**Tethered hovering sensor mast with vehicle dock**

**Who and why**
- For border patrols and event security teams who need a camera high above a parked vehicle for hours.
- Three pilot customers are waiting. We want units in their hands this year and will change things after they report.

**What it must do**
- Carry a 6 kg payload to 50 m within 15 s and stay up as long as the vehicle supplies power.
- Hold station in 25 knots of wind.
- Launch, land and stow without anyone touching it. Landings may be 40 mm off or 15° turned.
- If power fails, keep at least 50 s of hover for coming down.
- No blade tip may be open to a hand from the side.

**Limits**
- Stowed: 900 × 900 mm and 1 m high, fittings included, supply plug excluded.
- 100 kg complete, less payload.
- Rain, dust and rough roads, with no roof.

**Must fit**
- Vehicle bed: four M10 bolts on 600 × 430 mm.
- Supply: 400 V three-phase through a 32 A IEC 60309 inlet, 10 kW at most.
- Payload face: four M5 on a 100 mm circle. The standard turret is 154 mm across, 242 mm high and 2.8 kg, with 24 V, RS485 and Ethernet.
- Payload changed in the field within 5 minutes, with hand tools.

**Volume and money**
- 24 a year.
- 45,000 euros a set to build, less payload; 10,000 euros for tooling in the first year.

**Who makes it**
- Our shop has saws, mills, lathes, a laser, a press brake, welding, printers and an electronics bench. Local suppliers mould, cast, forge, extrude, spin, laminate, grind, cut gears and coat.

---

**What hangs in the air**

I budget 10 kg for the aircraft. With 6 kg of payload and 1.2 kg of tether that is 169 N. The winch needs at least 20 N to keep the tether tight, so hover takes about 190 N. I aim for 300 N at full power, an estimate until we measure it.

Hover for hours rules out batteries. The six motors and the electronics should draw about 90 A at 48 V, or 4.3 kW. Sending 90 A up 50 m needs a cable too heavy to lift. At 800 V the same power is 5.4 A, so a 4 mm tether carries 800 V, with a fibre for data, and two converters on board make 48 V.

**Big rotors that stow in 900 mm**

Four open 22-inch rotors would lift this well, but two side by side measure 1,118 mm, so their blades would have to stop and fold after every landing. I put two 22-inch propellers, turning opposite ways, on one axis inside a duct 620 mm across. The duct covers the tips. It also lowers the ideal power for 120 N from 1.7 to 1.2 kW.

Steering could come from vanes under the duct. With the payload hung below, the centre of mass lies only about 160 mm under the duct's edge, so 18 N·m would take over 110 N sideways, nearly all the fans' thrust. Four 10-inch rotors on arms, 508 mm from the centre, give 18 N·m with two at 25 N and two idling. They also carry the rest of the weight.

**Arms that fold under the duct**

Open, the guards span 1,288 mm, so the arms must fold. Folding down needs 352 mm below the hinge; stowed, the hinges stand only 83 mm above the deck. The hinges are therefore upright, and each arm swings 131° inward. The guards end about 18 mm under the duct and within a 716 mm circle.

On level ground the arm swings level, so its motor works mainly against friction: about 0.1 N·m from the arm's weight on the bushes and, by estimate, 0.1 N·m from the seals, against 0.5 N·m from a self-locking worm gearmotor. Wind and a sloping vehicle add to that; both must be worked out, and a stronger gearmotor fitted if need be. A sprung 5 mm bolt locks each arm at both ends, and its switch must report before take-off.

**Motors**

Each lift motor takes 26 A in hover. At 150 rpm/V that is 1.7 N·m, against 2.5 rated and 4.2 for 10 s. Its power is 1.25 kW against 1.3 kW continuous, which is thin. A control motor takes 9 A, or 430 W of its 600 W, and wears a finned sleeve. All are direct drive.

**The frame and the tether's pull**

Two equal milled hubs each hold a motor and four 14 mm aluminium tubes. Uprights join the two spiders at the hinges, and the duct is screwed to the top. A spun 2 mm plate hangs below on four posts and four braces, and carries converters, lift controllers, battery and boards.

The tether must pull under the turret without touching it. A 32 × 4 mm aluminium hoop passes round the turret to a beam beneath the plate. The winch can pull 235 N; the hoop's floor then sees 235/2 × 45 mm on 52 mm³, about 100 MPa, roughly half the sheet's yield.

**A dock that lifts and catches**

Standing ready to fly, the aircraft reaches 1,030 mm, over the 1 m limit. A lift lowers it 141 mm, setting its feet in four acetal cups, then sinks 15 mm further so that the cups carry the road loads. Its screw gives 600 N; aircraft and greatest tether pull make 392 N, and the carriage adds about 60 N. The screw locks itself.

For landing, the winch draws the aircraft down and two acetal forks catch the hoop's sloping legs. They take it from 50 mm aside or from 20° turned, but not from both together.

**Winch**

Reaching 50 m in 15 s needs 3.3 m/s, about 310 rpm at the bare 200 mm drum; the servo gives 500 through a 100:18 toothed belt. Its 24 N·m peak is the 235 N limit. A sprung sheave on a load cell covers 20 to 180 N.

A screw-driven traveller lays the tether over the drum's full 120 mm. At the end of travel the 235 N pull pushes sideways with 94 N. With friction the screw needs about 140 N: over its 100 N rating, under its 180 N peak. It stays within the rating up to a pull of about 168 N, so the winch may go above that only briefly.

**What 24 a year and the price allow**

A laminated duct gives the best tip gap but costs days of handwork. I choose rotationally moulded polypropylene with a 2 mm wall; the mould is simple, and shims of 0.5 to 4 mm at eight screws take up its tolerance. The price is tip gap: nearly 7 mm at the upper propeller and about 14 mm at the lower one, which runs in the flare.

Guards, feet and covers are nylon powder prints, which need no tools. Hubs, hinge blocks, knuckles and motor mounts are milled 6061, since castings would not repay patterns. Apart from the spun plate, sheet parts are laser cut, with bends where needed. The dock frame is sawn 30 × 30 profile with bought corners. Steel for its floor and panels would add about 33 kg and break the 100 kg limit, so they are aluminium.

Motors, propellers, gearmotors, turret, servo, slip ring, linear bearings, converters and supply are bought.

**Leads, rain and a dead generator**

Control motor leads loop at the hinge and run inside the arm. The upper lift motor's leads pass the lower propeller in a printed conduit on one upright. The dock is open above, so its electrical boxes, servo, slip ring, two steppers, launch button and data socket are IP65, with glands in the boxes' sides, and the floor has drains. An inlet with an open back would leave 400 V terminals bare to rain and hands, so the inlet is an IP67 one with a cap, and a closed box with two glands covers its terminals. The stop button, launch button and data socket are sealed only at the panel's front. Behind it rain can reach their contacts, and the stop button's carry the contactor coil's mains voltage, so closed boxes with glands must cover all three. Both aircraft boards must be varnished, which the model doesn't show yet.

Rain and grit would enter the 1.1 mm gaps over and under each hinge's knuckle. A sponge rubber ring, 1.5 mm thick when free, is therefore glued round each bush's flange. At about 0.06 N/mm² on 96 mm² each ring presses with 6 N; even at a friction of 1, two take 2 × 6 N × 8.5 mm = 0.1 N·m.

A 98 Wh reserve at 80% gives 65 s at 4.3 kW. The lift controllers have no fuses: a blown one drops the aircraft as surely as a short does. As people may stand below, it must carry a self-powered parachute that stops the rotors as it fires, tested for its lowest useful height. Below that height people must be kept clear, so the launch button and a second stop must be outside that area; the control rotors must lift the parachute, since the lift motors have only 50 W to spare.

**Building and changing the payload**

Winch, lift and supply go onto the dock floor before the frame closes round them; deck and panels follow. On the aircraft, the lower spider, hinges and plate come first, then uprights, upper spider and duct. Finished arms then push into their hinges, and the turret goes on last. It hangs on its own plate, released by two screws from below.

**Check against the brief**

The model that follows lacks six changes asked for in this text: stronger control rotors, the parachute, a launch button and second stop away from the dock, the stand, closed boxes behind the dock's buttons and data socket, and varnish on the aircraft's boards. They hold up its release.

- 6 kg payload: enough thrust by estimate; to be tested, with lift motor heat as the first question. Hovering for hours isn't shown, at 1.25 of 1.3 kW: it needs a long run, and larger lift motors if these overheat.
- 50 m in 15 s: the winch meets it, with 500 rpm against a mean of 310; climb to be tested.
- 25 knots: not met on paper, and the weakest point. The fans move about 6 kg/s, which at 13 m/s drags 78 N at the lip, some 0.3 m above the centre of mass. That is 23 N·m against 18 N·m of control. On this rough sum it falls short. Leaning into the wind takes √(190² + 78²) = 205 N; the fans give 120 N, which leaves 21 N to each control rotor, and the downwind pair must add half of 25 × 23/18 = 32 N. Each must therefore give over 37 N, plus its share of the parachute's weight and of the drag on body and tether, which this sum leaves out. With that drag worked out, their motors, propellers and controllers must be chosen anew and the arms checked for them, then tested in wind. Aloft, the flight board must keep two arms downwind, as one alone would need 23/0.508 = 45 N. A landing has to follow the dock's heading, so how much wind it can stand there is still to be worked out.
- Automatic launch and stowing: provided for; to be tested.
- Landing 40 mm off or 15° turned: met by geometry. Both at once may miss a fork.
- 50 s reserve: 65 s by calculation before these changes. Above 5.6 kW it falls short, so it must be worked out anew with the parachute and in wind, then tested with a cold, aged battery.
- Blade tips: met from the side only. The lower tips sit only about 11 mm inside the duct's edge, and further in the blades dip below it. A hand could reach them there, and any rotor from above, so none may turn until people are out of reach. A grille so near the blades would need 5 mm meshes to stop fingers; 1 mm wire then blocks 1 − (5/6)² = 31% of the outlet, too much for the lift motors.
- Stowed size: 727 × 787 × 889 mm with capped inlet and screw heads, before these changes; to be checked with parachute and stand.
- 100 kg: met by budget, 80 kg before these changes; to be weighed.
- Supply: inlet met. Hover is well inside 10 kW; full thrust with the winch hauling is at the limit, so the flight board holds the aircraft to 166 A, with stronger control rotors too. That is 8 kW; with 1 kW for the winch, only 1 kW is left for all losses. The draw at the inlet must be measured, and the 166 A lowered if it passes 10 kW.
- Vehicle bolts and payload face: met, with 11 mm holes on 600 × 430 mm and four M5 on a 100 mm circle. The standard turret fits, 5 mm above the swivel's stud, and its leads are drawn.
- Payload change: not met yet. It takes two screws and the plugs, but the turret sits down inside the dock, so the aircraft must first be lifted off and held up. A folding stand must hold it by its feet, so that no one works under a hand-held load. The tether's swivel hangs 392 mm below the feet, so the stand must be higher than that; its form and its place when stowed are to be worked out, and the change then timed.
- Rain, dust and roads: to be tested. The dock's electrics are IP65, but its buttons and data socket only from the front until their backs are boxed in. Its inlet is IP67 and its fans are IP55, and the hinges' bushes are sealed. The aircraft's motors, fold gearmotors, arm locks, modem, battery, antenna and turret carry no rating, so the test must take them in.
- Cost and tooling: not costed. Before release, quotes must be set against the 45,000 and 10,000 euros, and lead times against delivery this year. The moulded duct, printed guards, profile frame and bought drives serve them.

design.py (build123d, millimetres) builds the pieces and their assembly, and ends with product, the parts list, where each made piece names the folder of its shop programs. Part 1 of 5:

FILE: design.py
"""A tethered flying sensor mast with two ducted lift rotors and four folding control rotors, on its dock."""

import math

from build123d import *


# ---- Skeleton. Heights are above the floor, with the launch lift raised.
ARM_ANGLE = 25  # the first arm, from +X
HINGE_R, ARM_LENGTH, ARM_Z, FOLD = 292, 216, 821, 131
LOWER_SEAT_Z, HUB_STEP, STRUT_RISE = 813, 115, 28  # lower motor seat, step to the upper one, strut axis above a seat
HAND_OVER, OVERTRAVEL, FLIGHT = 141, 15, 50000  # the lift sets the feet in their cups, then sinks clear of the aircraft
LIFT_STROKE = HAND_OVER + OVERTRAVEL
UPPER_PHASE, LOWER_PHASE, CONTROL_PHASES = -12, -13, (80, 20, 163, 158)  # where the first blades point
PAN_ANGLE = -35

# ---- Threads and fits
PITCH = {3: 0.5, 4: 0.7, 5: 0.8, 6: 1, 8: 1.25}
CLEAR = {3: 3.4, 4: 4.5, 5: 5.5, 6: 6.6, 8: 9, 10: 11}
LEAD_IN, WIDE_WASHER = 0.5, (6.4, 18, 1.6)
TUBE_D, TUBE_WALL, ARM_WALL, TUBE_SEAT, CROSS_HOLE = 14, 1, 1.5, 14.1, 3.2

# ---- Duct
DUCT_Z, DUCT_H, DUCT_R, THROAT_R, THROAT_Z, DUCT_WALL = 885, 143, 310, 286, 70, 2
TAIL_R, TAIL_ROUND, THROAT_DRAFT, DUCT_VENT, DUCT_VENT_ANGLE = 300, 5, 1, 4, 135
LIP_R = (DUCT_R - THROAT_R) / 2
CHANNEL_R, CHANNEL_H, BULGE_R, BULGE_CAP, BULGE_DROP, BULGE_ARC = 11.5, 82, 19, 10, 0.5, 120
DUCT_NUT_Z, DUCT_NUT_ANGLE, DUCT_NUT_D, DUCT_SHIM = 91, 1.6, 6, 2  # shims are chosen from 0.5 to 4 to suit the moulding
DUCT_NUT_R = THROAT_R + (DUCT_H - LIP_R - DUCT_NUT_Z) * math.tan(math.radians(THROAT_DRAFT)) - 0.1

# ---- Hubs, struts and brackets
HUB_R, HUB_BORE_R, HUB_FLAT, HUB_FLOOR, HUB_RIM, HUB_EYE = 48, 42, 47, 6, 18, 14
HUB_WINDOW, HUB_WEB, HUB_PORT, HUB_PORT_Z = (23, 40), 12, 12, 7
LIFT_BOLT_R, POST_R, POST_D = 15, 37, 8
SOCKET_L, SOCKET_W, SOCKET_TOP, SOCKET_UNDER, SOCKET_FOOT, SOCKET_DROP, SOCKET_GUSSET = 31, 18, 9, 12, 5, 33, 22
SOCKET_BOLT_Y, SOCKET_BOLT_DROP, SOCKET_CROSS, SOCKET_SLOTS, SOCKET_SLOT = 4, 22, 25, (9, 17), (6, 4)
STRUT_START = HUB_FLAT + SOCKET_FOOT
COLUMN_R, COLUMN_FACE, UPRIGHT_CROSS = 9.5, 12, 10
BRACKET_UNDER, BRACKET_TOP, BRACKET_TAB, BRACKET_TAB_W, BRACKET_TAB_T, BRACKET_STRUT_END, BRACKET_SEAT = 28, 10, 25, 28, 3.5, 4, 9
BRACKET_TAB_R = DUCT_NUT_R - 1 - DUCT_SHIM
CONDUIT_AT, CONDUIT_BORE, CONDUIT_WALL, CONDUIT_RING, CONDUIT_ROOM = (-2, 14), 10, 1.3, 9, 8  # from the first upright
UPPER_STRUT_Z = LOWER_SEAT_Z + HUB_STEP + STRUT_RISE

# ---- Hinge, about its own axis, from the arm's centre line
BLOCK_STRUT_Z = LOWER_SEAT_Z + STRUT_RISE - ARM_Z
BLOCK_L, BLOCK_TOP, BLOCK_SEAT, BLOCK_STRUT_END, BLOCK_CROSS = 47, 55, 30, 10, 38
FORK, FORK_WALL, LUG_T, LUG_R = 8, 32, 7, 21
PIN_D, PIN_TOP, PIN_SLOT, PIN_SLOT_DEPTH, PIN_FLAT, PIN_FLAT_L = 7.96, 16, 2.6, 5.5, 3.4, 8
BUSH_D, BUSH_DEPTH = 10, 18
EAR_ANGLE, EAR_REACH, EAR_R = 147, 36, 9
DRIVE_ANGLE, FOOT_D, FOOT_H, FOOT_BOLT_Y, GEARBOX, FOOT_SINK = 20, 38, 30, 13.5, (18, 16, 12), 11
LOCK_Y, LOCK_THREAD, LOCK_NOSE, LOCK_BODY, BOLT_D, BOLT_HOLE, BOLT_BITE, BOLT_STROKE = 3.5, 8, 18, 28, 5, 5.3, 3, 5
BARREL_R, BARREL_H, BARREL_FLAT, HEEL_L, HEEL_W = 12, 13.8, 10.5, 27, 6
HINGE_SEAL = (15.2, 18.8, FORK - BARREL_H / 2)  # as pressed between hinge block and knuckle
CLAMP_START, CLAMP_END, CLAMP_SEAT, CLAMP_W, CLAMP_TOP, CLAMP_UNDER = 23, 58, 34, 18, 9, 10
PINCH_L, PINCH_DROP, PINCH_Z, SLIT, SLIT_L = 12, 17, 12, 2.5, 20
WIRE_WINDOW = (24.5, 37.5, 9)
KEY_HOLE, KEY_ALONG = 3.1, 14  # a short screw in each clamp clocks the arm tube, this far from its end
FORK_BACK = round((CLAMP_W / 2 - COLUMN_R * math.cos(math.radians(FOLD))) / math.sin(math.radians(FOLD)), 1)  # the folded knuckle's neck stops on this wall
UPRIGHT_L = UPPER_STRUT_Z - BRACKET_SEAT - ARM_Z - BLOCK_SEAT

# ---- Control rotor, about its own axis, from the arm's centre line
MOUNT_Z, MOUNT_T, MOUNT_R, MOUNT_LOBE, MOUNT_LOBE_W, MOUNT_EYE = 12, 12, 20, 30, 13, 16
MOUNT_CLAMP, MOUNT_SEAT, CONTROL_BOLT_R = 50, 24, 12.5
CONTROL_MOTOR_D, CONTROL_MOTOR_L, CONTROL_SHAFT_D = 36, 56, 5
FIN_R, FIN_ROOT_R, FIN_T, FIN_STEP, FIN_COUNT, FIN_TOP, FIN_L = 29, 21, 1.5, 12, 25, 6, 54
SPOKE_D, SPOKE_SEAT, SPOKE_START, SPOKE_END = 8, 8.1, 18, 131
SPOKE_Z = MOUNT_Z + MOUNT_T / 2
GUARD_R, GUARD_T, GUARD_Z, GUARD_H = 136, 2, 16, 30
SHOE_W, SHOE_H, SHOE_BOSS = 24, 12, 9
CONTROL_PROP_Z, CONTROL_PROP_H, CONTROL_STUD, CONTROL_ADAPTER_D, CONTROL_ADAPTER_L = 32, 9, 18, 14, 16
ARM_START = CLAMP_SEAT + 1  # behind the flange of its bush
ARM_TUBE_L = ARM_LENGTH - ARM_START - MOUNT_SEAT
ARM_SLOT = (106, 126, 9)  # lead exit under the arm

# ---- Lift rotor, from the motor's seat
LIFT_MOTOR_D, BELL_TOP, LIFT_PROP_Z, LIFT_PROP_H, LIFT_STUD_TOP = 50, 52, 64, 24, 102
ADAPTER_RIM, ADAPTER_SEAT_D, ADAPTER_BOLT_R, ADAPTER_VENT_R, ADAPTER_VENT, LIFT_SHAFT_D, LIFT_PROP_BORE = 5, 32, 11, 20.5, 6, 8, 10
# Blade sections: radius, leading edge (across, up), trailing edge (across, up), thickness.
LIFT_BLADE = [(16, 11, 20, -11, 4, 16), (42, 9, 21, -14, 2, 11), (72, 16, 21.5, -24, 1, 8.5), (110, 20, 21.5, -28, 3, 6.5), (160, 19, 21, -25, 8, 5),
              (210, 15, 21, -19, 13.5, 3.6), (250, 9, 21, -14, 17, 2.6), (270, 3, 20.5, -13, 18.5, 1.8), (279, -4, 20, -12, 19, 1.2)]
CONTROL_BLADE = [(8, 6, 7, -6, 2, 5), (22, 6, 8, -8, 1, 4.4), (42, 9, 8.5, -12, -1, 3.4), (62, 10, 8.5, -12, 0.5, 2.8), (85, 8, 8, -10, 3, 2.2), (110, 5, 7.5, -7, 5, 1.6), (127, 2, 7, -5, 6, 1.1)]

# ---- Payload plate and what it carries
PLATE_R, PLATE_T, PLATE_Z, PLATE_RIM, PLATE_BEND, PLATE_EYE = 189, 2, 735, 10, 3, 20
PLATE_TOP = PLATE_Z + PLATE_T
POST_L = LOWER_SEAT_Z - HUB_FLOOR - PLATE_TOP
BRACE_W, BRACE_T, BRACE_BEND, BRACE_TAB, BRACE_KNEE, BRACE_FOOT = 32, 2.5, 3, 11, 18, 14
BRACE_HEADINGS, BRACE_SPANS = (163, EAR_ANGLE), (146, 178)  # short and long braces stand in turn; span from screw to screw
BEAM, BEAM_WALL, BEAM_HALF, BEAM_SLEEVE, BEAM_BOLTS, TURRET_BOLTS, HOOP_BOLTS = 25, 2, 222, 8, (-125, -52, 52, 125), (-92, 92), (-198, 198)
BEAM_Z = PLATE_Z - BEAM
HOOP_W, HOOP_T, HOOP_BEND, HOOP_HALF, HOOP_TAB, HOOP_KNEE, HOOP_FLOOR, HOOP_DROP = 32, 4, 6, 220, 34, 66, 45, 286
TURRET_PLATE_R, TURRET_PLATE_T, TURRET_TONGUE, TURRET_BOLT_R, TURRET_SPACER_D, TURRET_SPACER_H = 64, 4, 40, 50, 24, 13
ISOLATOR_D, ISOLATOR_H, ISOLATOR_NECK, ISOLATOR_SLEEVE, ISOLATOR_WASHER = 20, 6, 12, 8, 1.5
TURRET_PLATE_Z = BEAM_Z - TURRET_SPACER_H - TURRET_PLATE_T
TURRET_TOP, ISOLATOR_L = TURRET_PLATE_Z - ISOLATOR_H, 2 * ISOLATOR_H + TURRET_PLATE_T
TURRET_R, TURRET_BASE_R, TURRET_BASE_H, TILT_Z, BALL_R, BALL_HALF = 77, 60, 48, 522, 75, 46
ANTENNA_AT, ANTENNA_D, ANTENNA_H = (7, -158), 52, 24
# The electrics stand round the posts
BAY_R, CONVERTER, BATTERY, LIFT_ESC, SMALL_UNIT, CONTROL_ESC = 112, (100, 64, 46), (100, 60, 59), (60, 36, 24), (60, 36, 16), (44, 24, 10)
SLOT_R, UNIT_BOLT, CONVERTER_BOLT, ESC_BOLT, ESC_ALONG = 102, 20, 38, 15, 48
STRAP_W, STRAP_T, STRAP_TAB = 20, 1, 14
BUS_R, BUS_T, BUS_BOLT, BUS_RISE, BUS_POST_HOLE, BUS_PLUG_R = 54, 2, 22, 8, 11, 47
BUS_IN, BUS_ROTOR, BUS_OUT = -19, 17, 41  # the three plugs round each post, in degrees from it
FLIGHT_BOARD, FLIGHT_BOLT, DAMPER_H, BOARD_T = (84, 58), (36, 17), 10, 1.6
FLIGHT_PLUGS = {"fold 1": (-24, 24), "fold 2": (-9, 24), "fold 3": (6, 24), "fold 4": (21, 24), "seat": (-30.2, -24), "modem": (-21, -24), "antenna": (-4, -24), "turret": (14, -24), "reserve": (27, -24),
                "supply": (-36, 6), "CAN": (-37, -6)}
COVER, COVER_WALL, COVER_BOLTS, COVER_GATE = (94, 68, 36), 1.6, ((-25, 39), (52, -15)), (44, 31)
LEAD_HOLE_AT, TAIL_HOLE_AT, LEAD_HOLE = (-59, 22), (-22, 172), 12
SEAT_SWITCH_ANGLE, SEAT_SWITCH_D, SEAT_SWITCH_GAP, SEAT_SWITCH_H = 188, 8, 2, 22

# ---- Dock
DOCK, DOCK_H, PROFILE = 720, 600, 30
SLOT_W, SLOT_LIP, SLOT_ROOM, SLOT_DEPTH, PROFILE_CORE = 8.2, 2.2, 16.4, 9, 5
SIGHT_LINE, SIGHT_LINE_DEPTH = 10, 0.4  # the fine grooves beside each slot
DOCK_IN = DOCK / 2 - PROFILE
PANEL_T, PANEL_GAP, PANEL_EDGE, PANEL_BOLT, FLOOR_GRIP, FLOOR_T = 2, 0.5, 16, (161, 239), 6, 8
CATCH_Y = -165
FLOOR_Z = (PROFILE - SLOT_W) / 2 + FLOOR_T
CONNECTOR_WALL, CAP_WALL = 4, 2
DECK_Z, DECK_T, DECK_HALF, DECK_CUT, DECK_SKIRT, DECK_OPENING_R, NOTCH_W, NOTCH_R = 597, 3, 306, 150, 18, 197, 42, 230
STAY_D, STAY_Z, STAYS = 12, DOCK_H - PROFILE / 2, ((0, -72), (180, 72), (90, -100), (90, 100))
DECK_HOLES, DECK_HOLE = [(290, 0), (180, 155), (150, 185), (188, 220), (215, 220), (215, 196)], 5
CUP_D, CUP_TOP, CUP_H, CUP_MOUTH, CUP_SEAT_D, CUP_WELL, CUP_GATE, CUP_DRAIN = 66, 650, 33, 54, 42, (19, 9.5), 30, 15
CUP_DEPTH = CUP_TOP - (ARM_Z - FORK - LUG_T - FOOT_H - HAND_OVER)
BUFFER_H = CUP_TOP - CUP_H - DECK_Z
ROD_X, ROD_Y, ROD_D, BUSHING_L, BUSHING_BOLT, COLLAR_W = 285, 150, 16, 70, 19, 12
CARRIAGE_Z, CARRIAGE_T, CARRIAGE_BAR, CARRIAGE_EYE, LIFT_SCREW_X, LIFT_NUT_BOLT, NEMA23_BOLT = 402, 10, 48, 80, 140, 14, 23.57
CARRIAGE_TOP = CARRIAGE_Z + CARRIAGE_T
CRADLE_R, CRADLE_W, CRADLE_SPAN, CRADLE_T, CRADLE_ROUND, MAST_ANGLES = 172, 36, 50, 10, 4, (-21, -40)
PAD_D, PAD_H, PAD_SINK = 28, 10, (19, 5.5)
MAST_KEY_D, MAST_KEY_L, MAST_KEY_OFFSET = 8, 20, 14
CRADLE_Z = PLATE_Z - PAD_H - CRADLE_T
MAST_L = CRADLE_Z - CARRIAGE_TOP
GUIDE_Y, GUIDE_T, GUIDE_HALF, GUIDE_SHOULDER, GUIDE_HORN, GUIDE_TOP = 128, 20, 95, 553, 70, 612  # two forks catch the hoop's legs
GUIDE_SLOT, GUIDE_FLOOR, GUIDE_THROAT, GUIDE_ROUND, GUIDE_BOLTS, GUIDE_THREAD = 34, 525, 540, 4, (-75, 0, 75), 22
FAIRLEAD_D, FAIRLEAD_FLANGE, FAIRLEAD_T, FAIRLEAD_UNDER, FAIRLEAD_EYE, FAIRLEAD_THROAT, FAIRLEAD_BEND, FAIRLEAD_BOLT, FAIRLEAD_SINK = 56, 92, 6, 45, 10, 37, 50, 38, (8, 2.5)
# Winch, places as (x, z)
DRUM_AT, DRUM_D, DRUM_WALL, DRUM_W, DRUM_FLANGE_D, DRUM_FLANGE_T, DRUM_TIE_R = (-185, 154), 200, 3, 120, 240, 5, 90.9
DRUM_PIN_D, DRUM_PIN_L = 4, 14
STUB_D, STUB_BORE, STUB_FLANGE_D, STUB_FLANGE_T, STUB_PILOT, STUB_BOLT_R, STUB_END, STUB_FLAT, STUB_FLAT_AT = 19.98, 9, 60, 8, 24, 22, 156, 22, 8
CHEEK_Y, CHEEK_T, CHEEK_X, CHEEK_TOP, CHEEK_FEET, BEARING_BOLT = 96, 10, (-272, 245), 220, (-225, 0, 215), 35.5  # KFL004: holes 71 apart
SERVO_AT, SERVO_Y, SERVO_BOLT, SERVO_PLATE, SERVO_FEET, SERVO_SLIDE, BELT_Y, PULLEY_TEETH = (-12, 72), 160, 31.8, (104, 105), (-44, 44), 3, 144, (100, 18)
HOOD_T, HOOD_TOP, HOOD_RIDGE, HOOD_END, HOOD_GAP, HOOD_LAP, HOOD_BOLTS = 2, 240, -100, (58, 140), 7, 14, (-240, -170)
WIND_X, WIND_SCREW_Z, WIND_ROD, NEMA17_BOLT, WIND_NUT_BOLT = -35, 123, 28, 15.5, 8  # a guide rod lies under the screw, and one over it
TRAVELLER_W, TRAVELLER_L, TRAVELLER_UNDER, TRAVELLER_OVER, TRAVELLER_BORES = 24, 72, 53, 40, (12.1, 12.6)
ROLLER_D, ROLLER_FLANGE, ROLLER_L, ROLLER_Y, ROLLER_STUD = 30, 34, 29, 17.5, 10
ROLLER_BLOCK_X, ROLLER_BLOCK, ROLLER_BLOCK_BOLT = 102, (20, 110, 25), 45
TIE_D, SPACER_D, TETHER_D = 12, 16, 4
SHEAVE_AT, SHEAVE_D, SHEAVE_ROOT, SHEAVE_W, GROOVE_R, GROOVE_FLARE = (34, 166), 76, 64, 12, 2.5, 20
KEEPER_GAP, KEEPER_D, KEEPER_L, KEEPER_SEAT, KEEPER_ANGLES, KEEPER_SPOKE = 1.5, 6, 32, 12, (90, -20, -90), 14
DANCER_AT, DANCER_L, DANCER_TAIL, DANCER_EYE, DANCER_RING, DANCER_Y, DANCER_W, DANCER_T, DANCER_HOOK, DANCER_BUSH = (186, 175), 77, 30, 28, 8, 12, 24, 20, 50, 14
SPRING_L, ANCHOR_EYE, ANCHOR_STUD, CELL_HALF = 94, 8, 12, 10
SUPPLY_AT, SUPPLY, CONTROLLER_AT, CONTROLLER, CONTACTOR_AT, CONTACTOR = (30, -255), (400, 120, 180), (195, 250), (150, 100, 150), (-220, 255), (70, 80, 100)
GLAND_L, DRAIN_AT, DRAIN_D = 14, (60, 60), 12
CABINET_FOOT, VEHICLE_BOLT, EARTH_AT, BOND_X, BOND_Y, BOND_Z = 3, (300, 215), (-150, 290), -280, -315, 100
# Rear panel, places as (x, z)
FAN_AT, FAN_BOLT, INLET_AT, INLET_BOLT, BUTTONS_AT = ((-70, 330), (70, 330)), 52.5, (-220, 180), 30, ((220, 480), (220, 420), (220, 250))
INLET_BOX, INLET_GLANDS = 40, ((-8, 12), (16, 5))  # depth of the inlet's closed terminal box; place and cable of its two glands

UP, DOWN, OUT, IN, LEFT, RIGHT = (0, 0, 1), (0, 0, -1), (1, 0, 0), (-1, 0, 0), (0, 1, 0), (0, -1, 0)
BASE = (Align.CENTER, Align.CENTER, Align.MIN)
CUT = Mode.SUBTRACT


# ---- Features
def polar(r, angle):
    return (r * math.cos(math.radians(angle)), r * math.sin(math.radians(angle)))


def circle_of(r, count, start=0):
    return [polar(r, start + 360 * k / count) for k in range(count)]


def pair(half):
    return [(-half, 0), (half, 0)]


def aim(at, along):
    """A place whose Z points along a direction."""
    return Plane(origin=at, z_dir=along).location


def boss(at, along, d, length, mode=Mode.ADD):
    with Locations(aim(at, along)):
        Cylinder(d / 2, length, align=BASE, mode=mode)


def hole(at, along, d, depth):
    boss(at, along, d, depth, CUT)


def seat(at, along, d, depth):
    """A fitted bore with its lead-in."""
    hole(at, along, d, depth)
    with Locations(aim(at, along)):
        Cone(d / 2 + LEAD_IN, d / 2, LEAD_IN, align=BASE, mode=CUT)


def tapped(at, along, d, depth):
    """A blind thread, drilled three pitches deeper."""
    hole(at, along, d, depth)
    hole(at, along, round(d - PITCH[d], 1), depth + 3 * PITCH[d])


def block(x0, x1, y0, y1, z0, z1, mode=Mode.ADD):
    with Locations(((x0 + x1) / 2, (y0 + y1) / 2, (z0 + z1) / 2)):
        Box(abs(x1 - x0), abs(y1 - y0), abs(z1 - z0), mode=mode)


def turned(outline, mode=Mode.ADD):
    """Revolves an outline of (radius, z) about Z."""
    with BuildSketch(Plane.XZ, mode=Mode.PRIVATE) as half:
        Polygon(*outline, align=None)
    revolve(half.sketch, Axis.Z, mode=mode)


def near(vertices, *points):
    return [min(vertices, key=lambda v: math.hypot(v.X - x, v.Y - y)) for x, y in points]


def bent_strip(line, thickness, radius, width):
    """A strip bent along a centre line of (x, z), with an inside radius at each corner."""
    points = [Vector(*p) for p in line]
    ways = [(b - a).normalized() for a, b in zip(points, points[1:])]
    joints = list(zip([ways[0], *ways], [*ways, ways[-1]]))
    mitres = [Vector(-(a + b).Y, (a + b).X) * (thickness / 2 / (1 + a.dot(b))) for a, b in joints]
    with BuildSketch(Plane.XZ, mode=Mode.PRIVATE) as edge:
        Polygon(*[p - m for p, m in zip(points, mitres)], *[p + m for p, m in zip(points, mitres)][::-1], align=None)
        for p, m, (a, b) in list(zip(points, mitres, joints))[1:-1]:
            inner = m if a.cross(b).Z > 0 else -m
            fillet(near(edge.vertices(), tuple(p + inner)[:2]), radius)
            fillet(near(edge.vertices(), tuple(p - inner)[:2]), radius + thickness)
    extrude(edge.sketch, width / 2, both=True)


def tube(d, wall, length):
    Cylinder(d / 2, length, align=BASE)
    Cylinder(d / 2 - wall, length, align=BASE, mode=CUT)


# ---- Duct and frame
def duct_body(inset):
    """The duct's outside, or the room that far within it."""
    tail, throat_h = TAIL_ROUND - inset, DUCT_H - LIP_R - THROAT_Z
    with BuildPart(mode=Mode.PRIVATE) as body:
        with BuildSketch(Plane.XZ) as section:
            with BuildLine():
                nose = ThreePointArc((DUCT_R - inset, DUCT_H - LIP_R), (THROAT_R + LIP_R, DUCT_H - inset), (THROAT_R + inset, DUCT_H - LIP_R))
                throat = Line(nose @ 1, (THROAT_R + inset + throat_h * math.tan(math.radians(THROAT_DRAFT)), THROAT_Z))
                diffuser = TangentArc(throat @ 1, (TAIL_R - tail, TAIL_ROUND), tangent=throat % 1)
                edge = ThreePointArc(diffuser @ 1, (TAIL_R, inset), (TAIL_R + tail, TAIL_ROUND))
                TangentArc(nose @ 0, edge @ 1, tangent=(0, -1))
            make_face()
        revolve(axis=Axis.Z)
        with PolarLocations(HINGE_R, 4):  # the wall swells round each upright's channel
            with Locations((0, 0, inset - BULGE_DROP)):
                Cylinder(BULGE_R - inset, CHANNEL_H + BULGE_DROP - inset, arc_size=BULGE_ARC, rotation=(0, 0, -BULGE_ARC / 2), align=(None, None, Align.MIN))
            with Locations((0, 0, CHANNEL_H)):
                Cone(BULGE_R - inset, BULGE_R - inset - 3, BULGE_CAP, arc_size=BULGE_ARC, rotation=(0, 0, -BULGE_ARC / 2), align=(None, None, Align.MIN))
            boss((0, 0, -1), UP, 2 * (CHANNEL_R + inset), CHANNEL_H + inset + 1, CUT)
            block(-20, 0, -CHANNEL_R - inset, CHANNEL_R + inset, -1, CHANNEL_H + inset, CUT)
        with BuildSketch(Plane.XY.offset(-1)):  # the first channel is wider, for the leads' conduit
            with Locations((HINGE_R + CONDUIT_AT[0] + CONDUIT_ROOM + inset, CONDUIT_AT[1] + CONDUIT_ROOM + inset)):
                RectangleRounded(30, CONDUIT_AT[1] + CONDUIT_ROOM, 3 + inset, align=(Align.MAX, Align.MAX))
        extrude(amount=CHANNEL_H + inset + 1, mode=CUT)
    return body.part


DUCT_NUT_ANGLES = [90 * k + side * DUCT_NUT_ANGLE for k in range(4) for side in (-1, 1)]


def make_duct():
    with BuildPart() as duct:
        add(duct_body(0))
        add(duct_body(DUCT_WALL), mode=CUT)
        for angle in DUCT_NUT_ANGLES:
            hole((*polar(THROAT_R - 1, angle), DUCT_NUT_Z), (*polar(1, angle), 0), DUCT_NUT_D, 7)
        hole((*polar(TAIL_R, DUCT_VENT_ANGLE), 0), UP, DUCT_VENT, DUCT_WALL + 1)  # the mould's vent, which drains the shell
    return duct.part


def make_motor_hub():
    with BuildPart() as hub:
        turned([(HUB_EYE / 2, -HUB_FLOOR), (HUB_R, -HUB_FLOOR), (HUB_R, HUB_RIM), (HUB_BORE_R, HUB_RIM), (HUB_BORE_R, 0), (HUB_EYE / 2, 0)])
        with BuildSketch() as windows:
            Circle(HUB_WINDOW[1])
            Circle(HUB_WINDOW[0], mode=CUT)
            Rectangle(2 * HUB_R, HUB_WEB, mode=CUT)
            Rectangle(HUB_WEB, 2 * HUB_R, mode=CUT)
            fillet(windows.vertices(), 4)
        extrude(amount=-HUB_FLOOR, mode=CUT)
        for x, y in circle_of(LIFT_BOLT_R, 4, 45):
            hole((x, y, 0), DOWN, CLEAR[4], HUB_FLOOR)
        with PolarLocations(0, 4):
            hole((POST_R, 0, 0), DOWN, CLEAR[3], HUB_FLOOR)
            block(HUB_FLAT, HUB_R + 1, -15, 15, -HUB_FLOOR, HUB_RIM, CUT)
            for side in (-1, 1):
                hole((HUB_FLAT, side * SOCKET_BOLT_Y, STRUT_RISE - SOCKET_BOLT_DROP), IN, 3, 7)
            hole((*polar(HUB_R, 45), HUB_PORT_Z), (-1, -1, 0), HUB_PORT, 8)
    return hub.part


def make_strut_socket():
    with BuildPart() as socket:
        with BuildSketch(Plane.XZ) as side:
            Polygon((0, -SOCKET_DROP), (SOCKET_FOOT, -SOCKET_DROP), (SOCKET_GUSSET, -SOCKET_UNDER), (SOCKET_L, -SOCKET_UNDER), (SOCKET_L, SOCKET_TOP), (0, SOCKET_TOP), align=None)
            fillet(near(side.vertices(), (SOCKET_GUSSET, -SOCKET_UNDER)), 6)
        extrude(amount=SOCKET_W / 2, both=True)
        seat((SOCKET_L, 0, 0), IN, TUBE_SEAT, SOCKET_L - SOCKET_FOOT)
        for y in (-SOCKET_BOLT_Y, SOCKET_BOLT_Y):
            hole((0, y, -SOCKET_BOLT_DROP), OUT, CLEAR[3], SOCKET_FOOT)
            hole((SOCKET_FOOT, y, -SOCKET_BOLT_DROP), OUT, 6, SOCKET_L)
        hole((SOCKET_CROSS, 0, 0), UP, CROSS_HOLE, SOCKET_TOP)
        hole((SOCKET_CROSS, 0, 0), DOWN, 3, SOCKET_DROP)
        with BuildSketch():
            with Locations([(x, 0) for x in SOCKET_SLOTS]):
                SlotOverall(*SOCKET_SLOT)
        extrude(amount=SOCKET_TOP, mode=CUT)
    return socket.part


def cross_drilled(length, holes):
    with BuildPart() as strut:
        tube(TUBE_D, TUBE_WALL, length)
        for z in holes:
            hole((-TUBE_D / 2, 0, z), OUT, CROSS_HOLE, TUBE_D)
    return strut.part


UPPER_STRUT = (HINGE_R + BRACKET_STRUT_END - STRUT_START, [SOCKET_CROSS - SOCKET_FOOT])
LOWER_STRUT = (HINGE_R - BLOCK_STRUT_END - STRUT_START, [SOCKET_CROSS - SOCKET_FOOT, HINGE_R - BLOCK_CROSS - STRUT_START])
UPRIGHT = (UPRIGHT_L, [UPRIGHT_CROSS, UPRIGHT_L - UPRIGHT_CROSS])


def make_upper_strut():
    return cross_drilled(*UPPER_STRUT)


def make_lower_strut():
    return cross_drilled(*LOWER_STRUT)


def make_upright():
    return cross_drilled(*UPRIGHT)


def column_plan():
    with BuildSketch(mode=Mode.PRIVATE) as plan:
        Circle(COLUMN_R)
        Rectangle(COLUMN_FACE, 2 * COLUMN_R, align=(Align.MAX, Align.CENTER))
    return plan.sketch


def upright_cross_hole(z):
    hole((-COLUMN_FACE, 0, z), OUT, 3, COLUMN_FACE)
    hole((0, 0, z), OUT, 3, COLUMN_R)


def make_duct_bracket():
    with BuildPart() as bracket:
        extrude(Plane.XY.offset(-BRACKET_UNDER) * column_plan(), BRACKET_UNDER + BRACKET_TOP)
        with BuildSketch(Plane.XY.offset(BRACKET_TOP)):  # the tab follows the duct's throat
            with Locations((-HINGE_R, 0)):
                Circle(BRACKET_TAB_R)
                Circle(BRACKET_TAB_R - BRACKET_TAB_T, mode=CUT)
            Rectangle(40, BRACKET_TAB_W, mode=Mode.INTERSECT)
        extrude(amount=BRACKET_TAB - BRACKET_TOP)
        seat((0, 0, -BRACKET_UNDER), UP, TUBE_SEAT, BRACKET_UNDER - BRACKET_SEAT)
        seat((-COLUMN_FACE, 0, 0), OUT, TUBE_SEAT, COLUMN_FACE + BRACKET_STRUT_END)
        upright_cross_hole(-BRACKET_SEAT - UPRIGHT_CROSS)
        for angle in (-DUCT_NUT_ANGLE, DUCT_NUT_ANGLE):
            x, y = polar(BRACKET_TAB_R + 1, angle)
            hole((x - HINGE_R, y, DUCT_Z + DUCT_NUT_Z - UPPER_STRUT_Z), (*polar(-1, angle), 0), CLEAR[4], BRACKET_TAB_T + 2)
    return bracket.part


CONDUIT_L = UPPER_STRUT_Z - BRACKET_UNDER - ARM_Z - BLOCK_TOP - 0.5


def make_lead_conduit():
    with BuildPart() as conduit:  # it takes the upper motor's leads past the lower propeller; its rings lie under and over the blades
        boss((*CONDUIT_AT, 0), UP, CONDUIT_BORE + 2 * CONDUIT_WALL, CONDUIT_L)
        for z in (0, CONDUIT_L - CONDUIT_RING):
            boss((0, 0, z), UP, 2 * COLUMN_R - 1, CONDUIT_RING)
        block(-COLUMN_FACE + 1, CONDUIT_AT[0], 0, COLUMN_R + 3, 0, CONDUIT_RING)
        block(-COLUMN_FACE + 1, -COLUMN_FACE + 4, COLUMN_R + 0.2, COLUMN_R + 3, -6, 0)  # a key against the hinge block's side
        hole((0, 0, 0), UP, TUBE_D + 0.4, CONDUIT_L)
        hole((*CONDUIT_AT, 0), UP, CONDUIT_BORE, CONDUIT_L)
    return conduit.part


# ---- Hinge
FOOT_BOLTS = [polar(FOOT_BOLT_Y, DRIVE_ANGLE + side) for side in (90, 270)]


def make_hinge_block():
    with BuildPart() as hinge:
        extrude(Plane.XY.offset(FORK) * column_plan(), BLOCK_TOP - FORK)
        block(-BLOCK_L, 0, -COLUMN_R, COLUMN_R, FORK, BLOCK_STRUT_Z + SOCKET_TOP)
        block(-FORK_WALL, -FORK_BACK, -COLUMN_R, COLUMN_R, -FORK, FORK)
        with BuildSketch(Plane.XY.offset(-FORK)) as lug:  # the lower lug, with an ear for the brace
            Circle(LUG_R)
            with Locations((0, -COLUMN_R)):
                Rectangle(FORK_WALL, 3 * COLUMN_R, align=(Align.MAX, Align.MIN))
            with Locations(polar(EAR_REACH / 2, EAR_ANGLE)):
                SlotCenterToCenter(EAR_REACH, 2 * EAR_R, rotation=EAR_ANGLE)
            fillet(near(lug.vertices(), (-19, -COLUMN_R), (-11, 18), (-FORK_WALL, 10)), 4)
        extrude(amount=-LUG_T)
        seat((0, 0, BLOCK_TOP), DOWN, TUBE_SEAT, BLOCK_TOP - BLOCK_SEAT)
        seat((-BLOCK_L, 0, BLOCK_STRUT_Z), OUT, TUBE_SEAT, BLOCK_L - BLOCK_STRUT_END)
        seat((0, 0, -FORK - LUG_T), UP, BUSH_D, FORK + LUG_T + BUSH_DEPTH)
        upright_cross_hole(BLOCK_SEAT + UPRIGHT_CROSS)
        hole((-BLOCK_CROSS, 0, BLOCK_STRUT_Z), UP, CROSS_HOLE, SOCKET_TOP)
        hole((-BLOCK_CROSS, 0, BLOCK_STRUT_Z), DOWN, 3, BLOCK_STRUT_Z - FORK)
        hole((-FORK_WALL, LOCK_Y, 0), OUT, LOCK_THREAD, FORK_WALL - FORK_BACK)
        hole((*polar(EAR_REACH, EAR_ANGLE), -FORK), DOWN, 5, LUG_T)
        for x, y in FOOT_BOLTS:
            hole((x, y, -FORK), DOWN, 3, LUG_T)
    return hinge.part


def pinch_clamp(mouth, way, depth):
    """A slit socket for the arm tube, which comes in along X; way is 1 if it points to +X."""
    block(mouth, mouth + way * PINCH_L, -CLAMP_W / 2, CLAMP_W / 2, -PINCH_DROP, 0)
    seat((mouth, 0, 0), (way, 0, 0), TUBE_SEAT, depth)
    block(mouth, mouth + way * SLIT_L, -SLIT / 2, SLIT / 2, -PINCH_DROP, 0, CUT)
    hole((mouth + way * SLIT_L, 0, 0), DOWN, SLIT, PINCH_DROP)
    hole((mouth + way * PINCH_L / 2, 0, -PINCH_Z), LEFT, CLEAR[4], CLAMP_W / 2)
    hole((mouth + way * PINCH_L / 2, 0, -PINCH_Z), RIGHT, 4, CLAMP_W / 2)


def make_knuckle():
    with BuildPart() as knuckle:
        with BuildSketch() as plan:
            Circle(BARREL_R)
            with Locations((-BARREL_FLAT, 0)):  # the lock's bolt enters this flat when the arm is open
                Rectangle(5, 20, align=(Align.MAX, Align.CENTER), mode=CUT)
            Rectangle(CLAMP_START, CLAMP_W, align=(Align.MIN, Align.CENTER))
            Polygon((-HEEL_L, COLUMN_R), (-BARREL_FLAT, COLUMN_R), (-BARREL_FLAT, 0), (12, 0), (12, CLAMP_W / 2), (4, COLUMN_R + HEEL_W), (-HEEL_L, COLUMN_R + HEEL_W), align=None)
            fillet(near(plan.vertices(), (-BARREL_FLAT, COLUMN_R), (8, -CLAMP_W / 2), (12, CLAMP_W / 2)), 4.5)
        extrude(amount=BARREL_H / 2, both=True)
        block(CLAMP_START, CLAMP_END, -CLAMP_W / 2, CLAMP_W / 2, -CLAMP_UNDER, CLAMP_TOP)
        pinch_clamp(CLAMP_END, -1, CLAMP_END - CLAMP_SEAT)
        seat((0, 0, -BARREL_H / 2), UP, 8, BARREL_H)
        hole((0, 0, 0), LEFT, 4, COLUMN_R + HEEL_W)
        for angle in (0, FOLD):  # the bolt locks the arm open, and folded
            with Locations(Rot(0, 0, angle)):
                hole((BOLT_BITE + 0.5 - BARREL_FLAT, LOCK_Y, 0), IN, BOLT_HOLE, BARREL_R)
        hole((ARM_START + KEY_ALONG, 0, 0), UP, 3, CLAMP_TOP)
        with BuildSketch(Plane.XY.offset(CLAMP_TOP)):
            with Locations((sum(WIRE_WINDOW[:2]) / 2, 0)):
                RectangleRounded(WIRE_WINDOW[1] - WIRE_WINDOW[0], WIRE_WINDOW[2], 3.5)
        extrude(amount=-CLAMP_TOP - 5, mode=CUT)
    return knuckle.part


PIN_OUTLINE = [(0, -FORK - LUG_T), (PIN_D / 2 - LEAD_IN, -FORK - LUG_T), (PIN_D / 2, -FORK - LUG_T + LEAD_IN), (PIN_D / 2, PIN_TOP - LEAD_IN), (PIN_D / 2 - LEAD_IN, PIN_TOP), (0, PIN_TOP)]


def make_hinge_pin():
    with BuildPart() as pin:
        turned(PIN_OUTLINE)
        block(-5, 5, PIN_FLAT, 5, -PIN_FLAT_L / 2, PIN_FLAT_L / 2, CUT)
        block(-5, 5, -PIN_SLOT / 2, PIN_SLOT / 2, -FORK - LUG_T, -FORK - LUG_T + PIN_SLOT_DEPTH, CUT)
    return pin.part


def make_foot():
    length, width, height = GEARBOX
    with BuildPart() as foot:
        Cylinder(FOOT_D / 2, FOOT_H, align=(Align.CENTER, Align.CENTER, Align.MAX))
        chamfer(foot.edges().sort_by(Axis.Z)[0], 2)
        block(-length / 2 - 0.3, length / 2 + 0.3, -width / 2 - 0.3, width / 2 + 0.3, -height, 0, CUT)
        block(-FOOT_D, 0, -6.5, 6.5, -height - 0.5, 0, CUT)
        for y in (-FOOT_BOLT_Y, FOOT_BOLT_Y):
            hole((0, y, 0), DOWN, CLEAR[3], FOOT_H)
            hole((0, y, -FOOT_H), UP, 6.2, FOOT_SINK)
    return foot.part


# ---- Arm
def arm_slot(grow, mode):
    with BuildSketch(Plane.YZ, mode=Mode.PRIVATE) as slot:
        with Locations((0, sum(ARM_SLOT[:2]) / 2)):
            SlotOverall(ARM_SLOT[1] - ARM_SLOT[0] + 2 * grow, ARM_SLOT[2] + 2 * grow, rotation=90)
    extrude(slot.sketch, TUBE_D, mode=mode)


def make_arm_tube():
    with BuildPart() as arm:
        tube(TUBE_D, ARM_WALL, ARM_TUBE_L)
        arm_slot(0, CUT)
        hole((0, 0, KEY_ALONG), IN, KEY_HOLE, TUBE_D)
        hole((0, 0, ARM_TUBE_L - KEY_ALONG), LEFT, KEY_HOLE, TUBE_D)
    return arm.part


def make_motor_mount():
    with BuildPart() as mount:
        with BuildSketch(Plane.XY.offset(MOUNT_Z)) as cross:
            Circle(MOUNT_R)
            Rectangle(2 * MOUNT_LOBE, MOUNT_LOBE_W)
            Rectangle(MOUNT_LOBE_W, 2 * MOUNT_LOBE)
            Rectangle(MOUNT_CLAMP, CLAMP_W, align=(Align.MAX, Align.CENTER))
            fillet([v for v in cross.vertices() if abs(math.hypot(v.X, v.Y) - MOUNT_R) < 0.01], 4)
        extrude(amount=MOUNT_T)
        block(-MOUNT_CLAMP, -MOUNT_R - 1, -CLAMP_W / 2, CLAMP_W / 2, -CLAMP_UNDER, MOUNT_Z)
        pinch_clamp(-MOUNT_CLAMP, 1, MOUNT_CLAMP - MOUNT_SEAT)
        hole((-MOUNT_SEAT - KEY_ALONG, 0, 0), LEFT, 3, CLAMP_W / 2)
        hole((0, 0, MOUNT_Z), UP, MOUNT_EYE, MOUNT_T)
        for x, y in circle_of(CONTROL_BOLT_R, 4, 45):
            hole((x, y, MOUNT_Z), UP, CLEAR[3], MOUNT_T)
            hole((x, y, MOUNT_Z + MOUNT_T), DOWN, 6, 6)
        for angle, mouth in SPOKE_MOUTHS:
            seat((*polar(mouth, angle), SPOKE_Z), (*polar(-1, angle), 0), SPOKE_SEAT, mouth - SPOKE_START)
    return mount.part


SPOKE_MOUTHS = [(0, MOUNT_LOBE), (90, MOUNT_LOBE), (180, MOUNT_CLAMP), (270, MOUNT_LOBE)]


def fin_section():
    """A C-shaped sleeve; its gap faces the arm."""
    half = FIN_STEP * (FIN_COUNT - 1) / 2
    with BuildSketch(mode=Mode.PRIVATE) as section:
        Circle(FIN_ROOT_R)
        Polygon((0, 0), polar(60, half + 3), polar(60, -half - 3), align=None, mode=CUT)
        with PolarLocations((FIN_R + FIN_ROOT_R - 2) / 2, FIN_COUNT, -half, 2 * half, endpoint=True):
            SlotOverall(FIN_R - FIN_ROOT_R + 2, FIN_T)
        Circle(CONTROL_MOTOR_D / 2 + 0.1, mode=CUT)
    return section.sketch


def make_finned_sleeve():
    with BuildPart() as sleeve:
        extrude(fin_section(), FIN_L)
    return sleeve.part


def make_spoke():
    with BuildPart() as spoke:
        tube(SPOKE_D, TUBE_WALL, SPOKE_END - SPOKE_START)
    return spoke.part


def make_spoke_shoe():
    inner = GUARD_R - GUARD_T - 0.1
    with BuildPart() as shoe:  # about the rotor's axis, from the spoke's centre line
        with BuildSketch(Plane.XY.offset(-SHOE_H / 2)):
            Circle(inner)
            Circle(SPOKE_END, mode=CUT)
            Rectangle(GUARD_R, SHOE_W, align=(Align.MIN, Align.CENTER), mode=Mode.INTERSECT)
        extrude(amount=SHOE_H)
        block(inner - 1, GUARD_R - 0.2, -4, 4, -SHOE_H / 2, GUARD_Z - SPOKE_Z)  # the guard stands on this ledge
        boss((SPOKE_END + 1, 0, 0), IN, SPOKE_D + 3.5, SHOE_BOSS + 1)
        seat((SPOKE_END - SHOE_BOSS, 0, 0), OUT, SPOKE_D + 0.4, SHOE_BOSS)
    return shoe.part


def make_guard():
    with BuildPart() as guard:
        tube(2 * GUARD_R, GUARD_T, GUARD_H)
        fillet(guard.edges().filter_by(GeomType.CIRCLE), 0.8)
    return guard.part


CONTROL_ADAPTER_OUTLINE = [(0, -CONTROL_ADAPTER_L), (CONTROL_ADAPTER_D / 2 - LEAD_IN, -CONTROL_ADAPTER_L), (CONTROL_ADAPTER_D / 2, -CONTROL_ADAPTER_L + LEAD_IN), (CONTROL_ADAPTER_D / 2, 0),
                           (3, 0), (3, CONTROL_STUD - 0.7), (2.3, CONTROL_STUD), (0, CONTROL_STUD)]
ADAPTER_SET_Z, ADAPTER_BORE = -6, 13


def make_control_adapter():
    with BuildPart() as adapter:  # from the propeller's seat; M6 stud
        turned(CONTROL_ADAPTER_OUTLINE)
        seat((0, 0, -CONTROL_ADAPTER_L), UP, CONTROL_SHAFT_D, ADAPTER_BORE)
        hole((0, 0, ADAPTER_SET_Z), OUT, 3, CONTROL_ADAPTER_D)
    return adapter.part


LIFT_ADAPTER_OUTLINE = [(0, BELL_TOP), (LIFT_MOTOR_D / 2, BELL_TOP), (LIFT_MOTOR_D / 2, BELL_TOP + ADAPTER_RIM - 1), (LIFT_MOTOR_D / 2 - 1, BELL_TOP + ADAPTER_RIM), (ADAPTER_SEAT_D / 2, BELL_TOP + ADAPTER_RIM),
                        (ADAPTER_SEAT_D / 2, LIFT_PROP_Z), (4.98, LIFT_PROP_Z), (4.98, LIFT_PROP_Z + LIFT_PROP_H - 5), (4, LIFT_PROP_Z + LIFT_PROP_H - 4), (4, LIFT_STUD_TOP - 0.9), (3.1, LIFT_STUD_TOP), (0, LIFT_STUD_TOP)]


def make_lift_adapter():
    with BuildPart() as adapter:  # from the motor's seat; M8 stud
        turned(LIFT_ADAPTER_OUTLINE)
        seat((0, 0, BELL_TOP), UP, LIFT_SHAFT_D, 6)
        for x, y in circle_of(ADAPTER_BOLT_R, 4):
            hole((x, y, BELL_TOP), UP, CLEAR[3], LIFT_PROP_Z - BELL_TOP)
            hole((x, y, LIFT_PROP_Z), DOWN, 6, 4)
        for x, y in circle_of(ADAPTER_VENT_R, 8, 22.5):
            hole((x, y, BELL_TOP), UP, ADAPTER_VENT, ADAPTER_RIM)
    return adapter.part


# ---- Payload plate
CORNERS = [Rot(0, 0, ARM_ANGLE + 90 * k) for k in range(4)]
HINGES = [corner * Pos(HINGE_R, 0, ARM_Z) for corner in CORNERS]
BRACES = [hinge * Pos(*polar(EAR_REACH, EAR_ANGLE)) * Rot(0, 0, heading) for hinge, heading in zip(HINGES, 2 * BRACE_HEADINGS)]
BAYS = [corner * Pos(BAY_R, 0, PLATE_TOP) for corner in CORNERS]  # two converters, battery, avionics
SLOTS = [corner * Rot(0, 0, 45) * Pos(SLOT_R, 0, PLATE_TOP) for corner in CORNERS]  # 24 V converter, modem, two lift controllers


def spot(place, x=0, y=0, z=0):
    return tuple((place * Pos(x, y, z)).position)


def plan_of(places, points):
    return [spot(place, x, y)[:2] for place in places for x, y in points]


POST_SPOTS = circle_of(POST_R, 4, ARM_ANGLE)
BRACE_SPOTS = [spot(brace, span)[:2] for brace, span in zip(BRACES, 2 * BRACE_SPANS)]
BUS_SPOTS = circle_of(BUS_BOLT * math.sqrt(2), 4, 45)
UNIT_SPOTS = plan_of(BAYS[:2], [(-CONVERTER_BOLT, 0), (CONVERTER_BOLT, 0)]) + plan_of(SLOTS, [(-UNIT_BOLT, 0), (UNIT_BOLT, 0)])
ANTENNA_SPOTS = [(ANTENNA_AT[0] + 12, ANTENNA_AT[1] + y) for y in (-12, 12)]
STRAP_BOLT = BATTERY[1] / 2 + STRAP_T + STRAP_TAB / 2 + 1
STRAP_SPOTS = plan_of(BAYS[2:3], [(0, -STRAP_BOLT), (0, STRAP_BOLT)])
FLIGHT_HOLES = [(sx * FLIGHT_BOLT[0], sy * FLIGHT_BOLT[1]) for sx in (-1, 1) for sy in (-1, 1)]
DAMPER_SPOTS = plan_of(BAYS[3:], FLIGHT_HOLES)
COVER_SPOTS = plan_of(BAYS[3:], COVER_BOLTS)
BATTERY_STOPS = plan_of(BAYS[2:3], [(side * (BATTERY[0] / 2 + 3.3), 0) for side in (-1, 1)])
SEAT_SWITCH_AT, CLINCH_HOLE = polar(CRADLE_R, SEAT_SWITCH_ANGLE), 6.4
PLATE_HOLES = {CLEAR[3]: POST_SPOTS + BUS_SPOTS + UNIT_SPOTS + ANTENNA_SPOTS + STRAP_SPOTS + DAMPER_SPOTS + COVER_SPOTS + BATTERY_STOPS, CLEAR[4]: [(0, y) for y in BEAM_BOLTS], CLEAR[5]: BRACE_SPOTS,
               CLINCH_HOLE: [(0, y) for y in TURRET_BOLTS], SEAT_SWITCH_D + 0.2: [SEAT_SWITCH_AT], LEAD_HOLE: [LEAD_HOLE_AT, TAIL_HOLE_AT]}


def make_payload_plate():
    with BuildPart() as plate:
        with BuildSketch(Plane.XZ) as section:
            Polygon((PLATE_EYE / 2, 0), (PLATE_R, 0), (PLATE_R, PLATE_RIM), (PLATE_R - PLATE_T, PLATE_RIM), (PLATE_R - PLATE_T, PLATE_T), (PLATE_EYE / 2, PLATE_T), align=None)
            fillet(near(section.vertices(), (PLATE_R - PLATE_T, PLATE_T)), PLATE_BEND)
            fillet(near(section.vertices(), (PLATE_R, 0)), PLATE_BEND + PLATE_T)
        revolve(axis=Axis.Z)
        for d, spots in PLATE_HOLES.items():
            with Locations(spots):
                hole((0, 0, 0), UP, d, PLATE_T)
    return plate.part


def tie(d, length, thread, depth):
    with BuildPart() as bar:
        Cylinder(d / 2, length, align=BASE)
        tapped((0, 0, 0), UP, thread, depth)
        tapped((0, 0, length), DOWN, thread, depth)
    return bar.part


POST = (POST_D, POST_L, 3, 9)


def make_post():
    return tie(*POST)


BRACE_HIGH, BRACE_LOW = -FORK - LUG_T - BRACE_T / 2, PLATE_TOP - ARM_Z + BRACE_T / 2
BRACE_LINES = [[(-BRACE_TAB, BRACE_HIGH), (BRACE_KNEE, BRACE_HIGH), (span - BRACE_FOOT, BRACE_LOW), (span + BRACE_TAB, BRACE_LOW)] for span in BRACE_SPANS]
BRACE_SLOPES = [Pos(BRACE_KNEE, 0, BRACE_HIGH) * Rot(0, math.degrees(math.atan2(BRACE_HIGH - BRACE_LOW, span - BRACE_FOOT - BRACE_KNEE)), 0) for span in BRACE_SPANS]


def brace_of(kind):
    with BuildPart() as brace:  # from the screw in the hinge block's ear
        bent_strip(BRACE_LINES[kind], BRACE_T, BRACE_BEND, BRACE_W)
        for x, z in ((0, BRACE_HIGH), (BRACE_SPANS[kind], BRACE_LOW)):
            hole((x, 0, z - 3), UP, CLEAR[5], 6)
        with Locations(BRACE_SLOPES[kind]):
            for x in (ESC_ALONG - ESC_BOLT, ESC_ALONG + ESC_BOLT):
                hole((x, 0, -3), UP, CLEAR[3], 6)
    return brace.part


def make_short_brace():
    return brace_of(0)


def make_long_brace():
    return brace_of(1)


def make_beam():
    with BuildPart() as beam:
        block(-BEAM / 2, BEAM / 2, -BEAM_HALF, BEAM_HALF, -BEAM / 2, BEAM / 2)
        block(-BEAM / 2 + BEAM_WALL, BEAM / 2 - BEAM_WALL, -BEAM_HALF, BEAM_HALF, -BEAM / 2 + BEAM_WALL, BEAM / 2 - BEAM_WALL, CUT)
        for y in BEAM_BOLTS + TURRET_BOLTS:
            hole((0, y, BEAM / 2), DOWN, CLEAR[4 if y in BEAM_BOLTS else 5], BEAM)
            hole((0, y, 0), DOWN, BEAM_SLEEVE + 0.2, BEAM)
        for y in HOOP_BOLTS:
            hole((0, y, 0), DOWN, CLEAR[5], BEAM)
    return beam.part


HOOP_SIDE = [(HOOP_HALF - HOOP_TAB, -HOOP_T / 2), (HOOP_HALF, -HOOP_T / 2), (HOOP_HALF, -HOOP_KNEE), (HOOP_FLOOR, -HOOP_DROP)]
HOOP_LINE = [(-x, z) for x, z in HOOP_SIDE] + HOOP_SIDE[::-1]

def make_hoop():
    with BuildPart() as hoop:  # it leads the tether's pull round the turret
        bent_strip(HOOP_LINE, HOOP_T, HOOP_BEND, HOOP_W)
        for x in HOOP_BOLTS:
            hole((x, 0, 0), DOWN, CLEAR[5], HOOP_T)
        hole((0, 0, -HOOP_DROP - HOOP_T), UP, 12.5, 2 * HOOP_T)
    return hoop.part


ISOLATOR_SPOTS = circle_of(TURRET_BOLT_R, 4, 45)  # payload face: four M5 on a 100 circle


def make_turret_plate():
    with BuildPart() as plate:  # its tongues reach past the turret, so that two screws from below release the payload
        with BuildSketch() as plan:
            Circle(TURRET_PLATE_R)
            SlotCenterToCenter(2 * TURRET_BOLTS[1], TURRET_TONGUE, rotation=90)
            fillet([v for v in plan.vertices() if abs(abs(v.X) - TURRET_TONGUE / 2) < 0.01 and abs(v.Y) < TURRET_PLATE_R], 10)
            with Locations(ISOLATOR_SPOTS):
                Circle(ISOLATOR_NECK / 2, mode=CUT)
            with Locations([(0, y) for y in TURRET_BOLTS]):
                Circle(CLEAR[5] / 2, mode=CUT)
            Circle(30, mode=CUT)
        extrude(amount=TURRET_PLATE_T)
    return plate.part


STRAP_LINE = [(side * x, z) for side in (-1, 1) for x, z in [(BATTERY[1] / 2 + STRAP_T + STRAP_TAB, STRAP_T / 2), (BATTERY[1] / 2 + STRAP_T / 2 + 0.2, STRAP_T / 2), (BATTERY[1] / 2 + STRAP_T / 2 + 0.2, BATTERY[2] + STRAP_T / 2)][::-side]]


def make_battery_strap():
    with BuildPart() as strap:
        bent_strip(STRAP_LINE, STRAP_T, 1.5, STRAP_W)
        for x in (-STRAP_BOLT, STRAP_BOLT):
            hole((x, 0, 0), UP, CLEAR[3], STRAP_T)
    return strap.part


def make_avionics_cover():
    length, width, height = COVER
    with BuildPart() as cover:
        with BuildSketch():
            RectangleRounded(length, width, 4)
        extrude(amount=height)
        fillet(cover.edges().group_by(Axis.Z)[-1], 2)
        with BuildSketch():
            with Locations(COVER_BOLTS):
                RectangleRounded(12, 12, 4)
        extrude(amount=10)
        with BuildSketch():
            RectangleRounded(length - 2 * COVER_WALL, width - 2 * COVER_WALL, 4 - COVER_WALL)
        extrude(amount=height - COVER_WALL, mode=CUT)
        for x, y in COVER_BOLTS:
            hole((x, y, 0), UP, 2.3, 9)
        block(-length, 0, -COVER_GATE[0] / 2, COVER_GATE[0] / 2, 0, COVER_GATE[1], CUT)  # the leads leave here
        with Locations(FLIGHT_PLUGS["antenna"]):
            block(-4, 4, -width, 0, 0, ANTENNA_H, CUT)
    return cover.part


def make_flight_board():
    with BuildPart() as board:
        with BuildSketch():
            RectangleRounded(*FLIGHT_BOARD, 3)
            with Locations(FLIGHT_HOLES):
                Circle(1.6, mode=CUT)
        extrude(amount=BOARD_T)
    return board.part


def make_bus_board():
    with BuildPart() as board:
        with BuildSketch():
            Circle(BUS_R)
            with Locations(BUS_SPOTS):
                Circle(1.6, mode=CUT)
            with Locations(POST_SPOTS):
                Circle(BUS_POST_HOLE / 2, mode=CUT)
        extrude(amount=BUS_T)
    return board.part


# ---- Dock frame
def slot_cut():
    """One T-slot of the 30 x 30 profile with 8 mm slots, open toward -Y at y = 0."""
    half = [(SLOT_W / 2, -1), (SLOT_W / 2, SLOT_LIP), (SLOT_ROOM / 2, SLOT_LIP), (SLOT_ROOM / 2, SLOT_LIP + 2.8), (SLOT_W / 2, SLOT_DEPTH)]
    Polygon(*half, *[(-x, y) for x, y in half[::-1]], align=None, mode=CUT)


def rail_section():
    with BuildSketch(mode=Mode.PRIVATE) as section:
        RectangleRounded(PROFILE, PROFILE, 2)
        Circle(PROFILE_CORE / 2, mode=CUT)
        with PolarLocations(0, 4):
            with Locations((0, -PROFILE / 2)):
                slot_cut()
                with Locations(pair(SIGHT_LINE)):
                    Polygon((-SIGHT_LINE_DEPTH, 0), (SIGHT_LINE_DEPTH, 0), (0, SIGHT_LINE_DEPTH), align=None, mode=CUT)
    return section.sketch


def post_section():
    """A quarter round, about its screw core."""
    with BuildSketch(mode=Mode.PRIVATE) as section:
        with Locations((-PROFILE / 2, -PROFILE / 2)):
            Circle(PROFILE)
        Rectangle(PROFILE, PROFILE, mode=Mode.INTERSECT)
        Circle(PROFILE_CORE / 2, mode=CUT)
        with PolarLocations(0, 2, -90, 180):
            with Locations((0, -PROFILE / 2)):
                slot_cut()
    return section.sketch


CORE_THREAD = 18
RAIL_L, CORNER_POST_L = 2 * DOCK_IN, DOCK_H - 2 * PROFILE
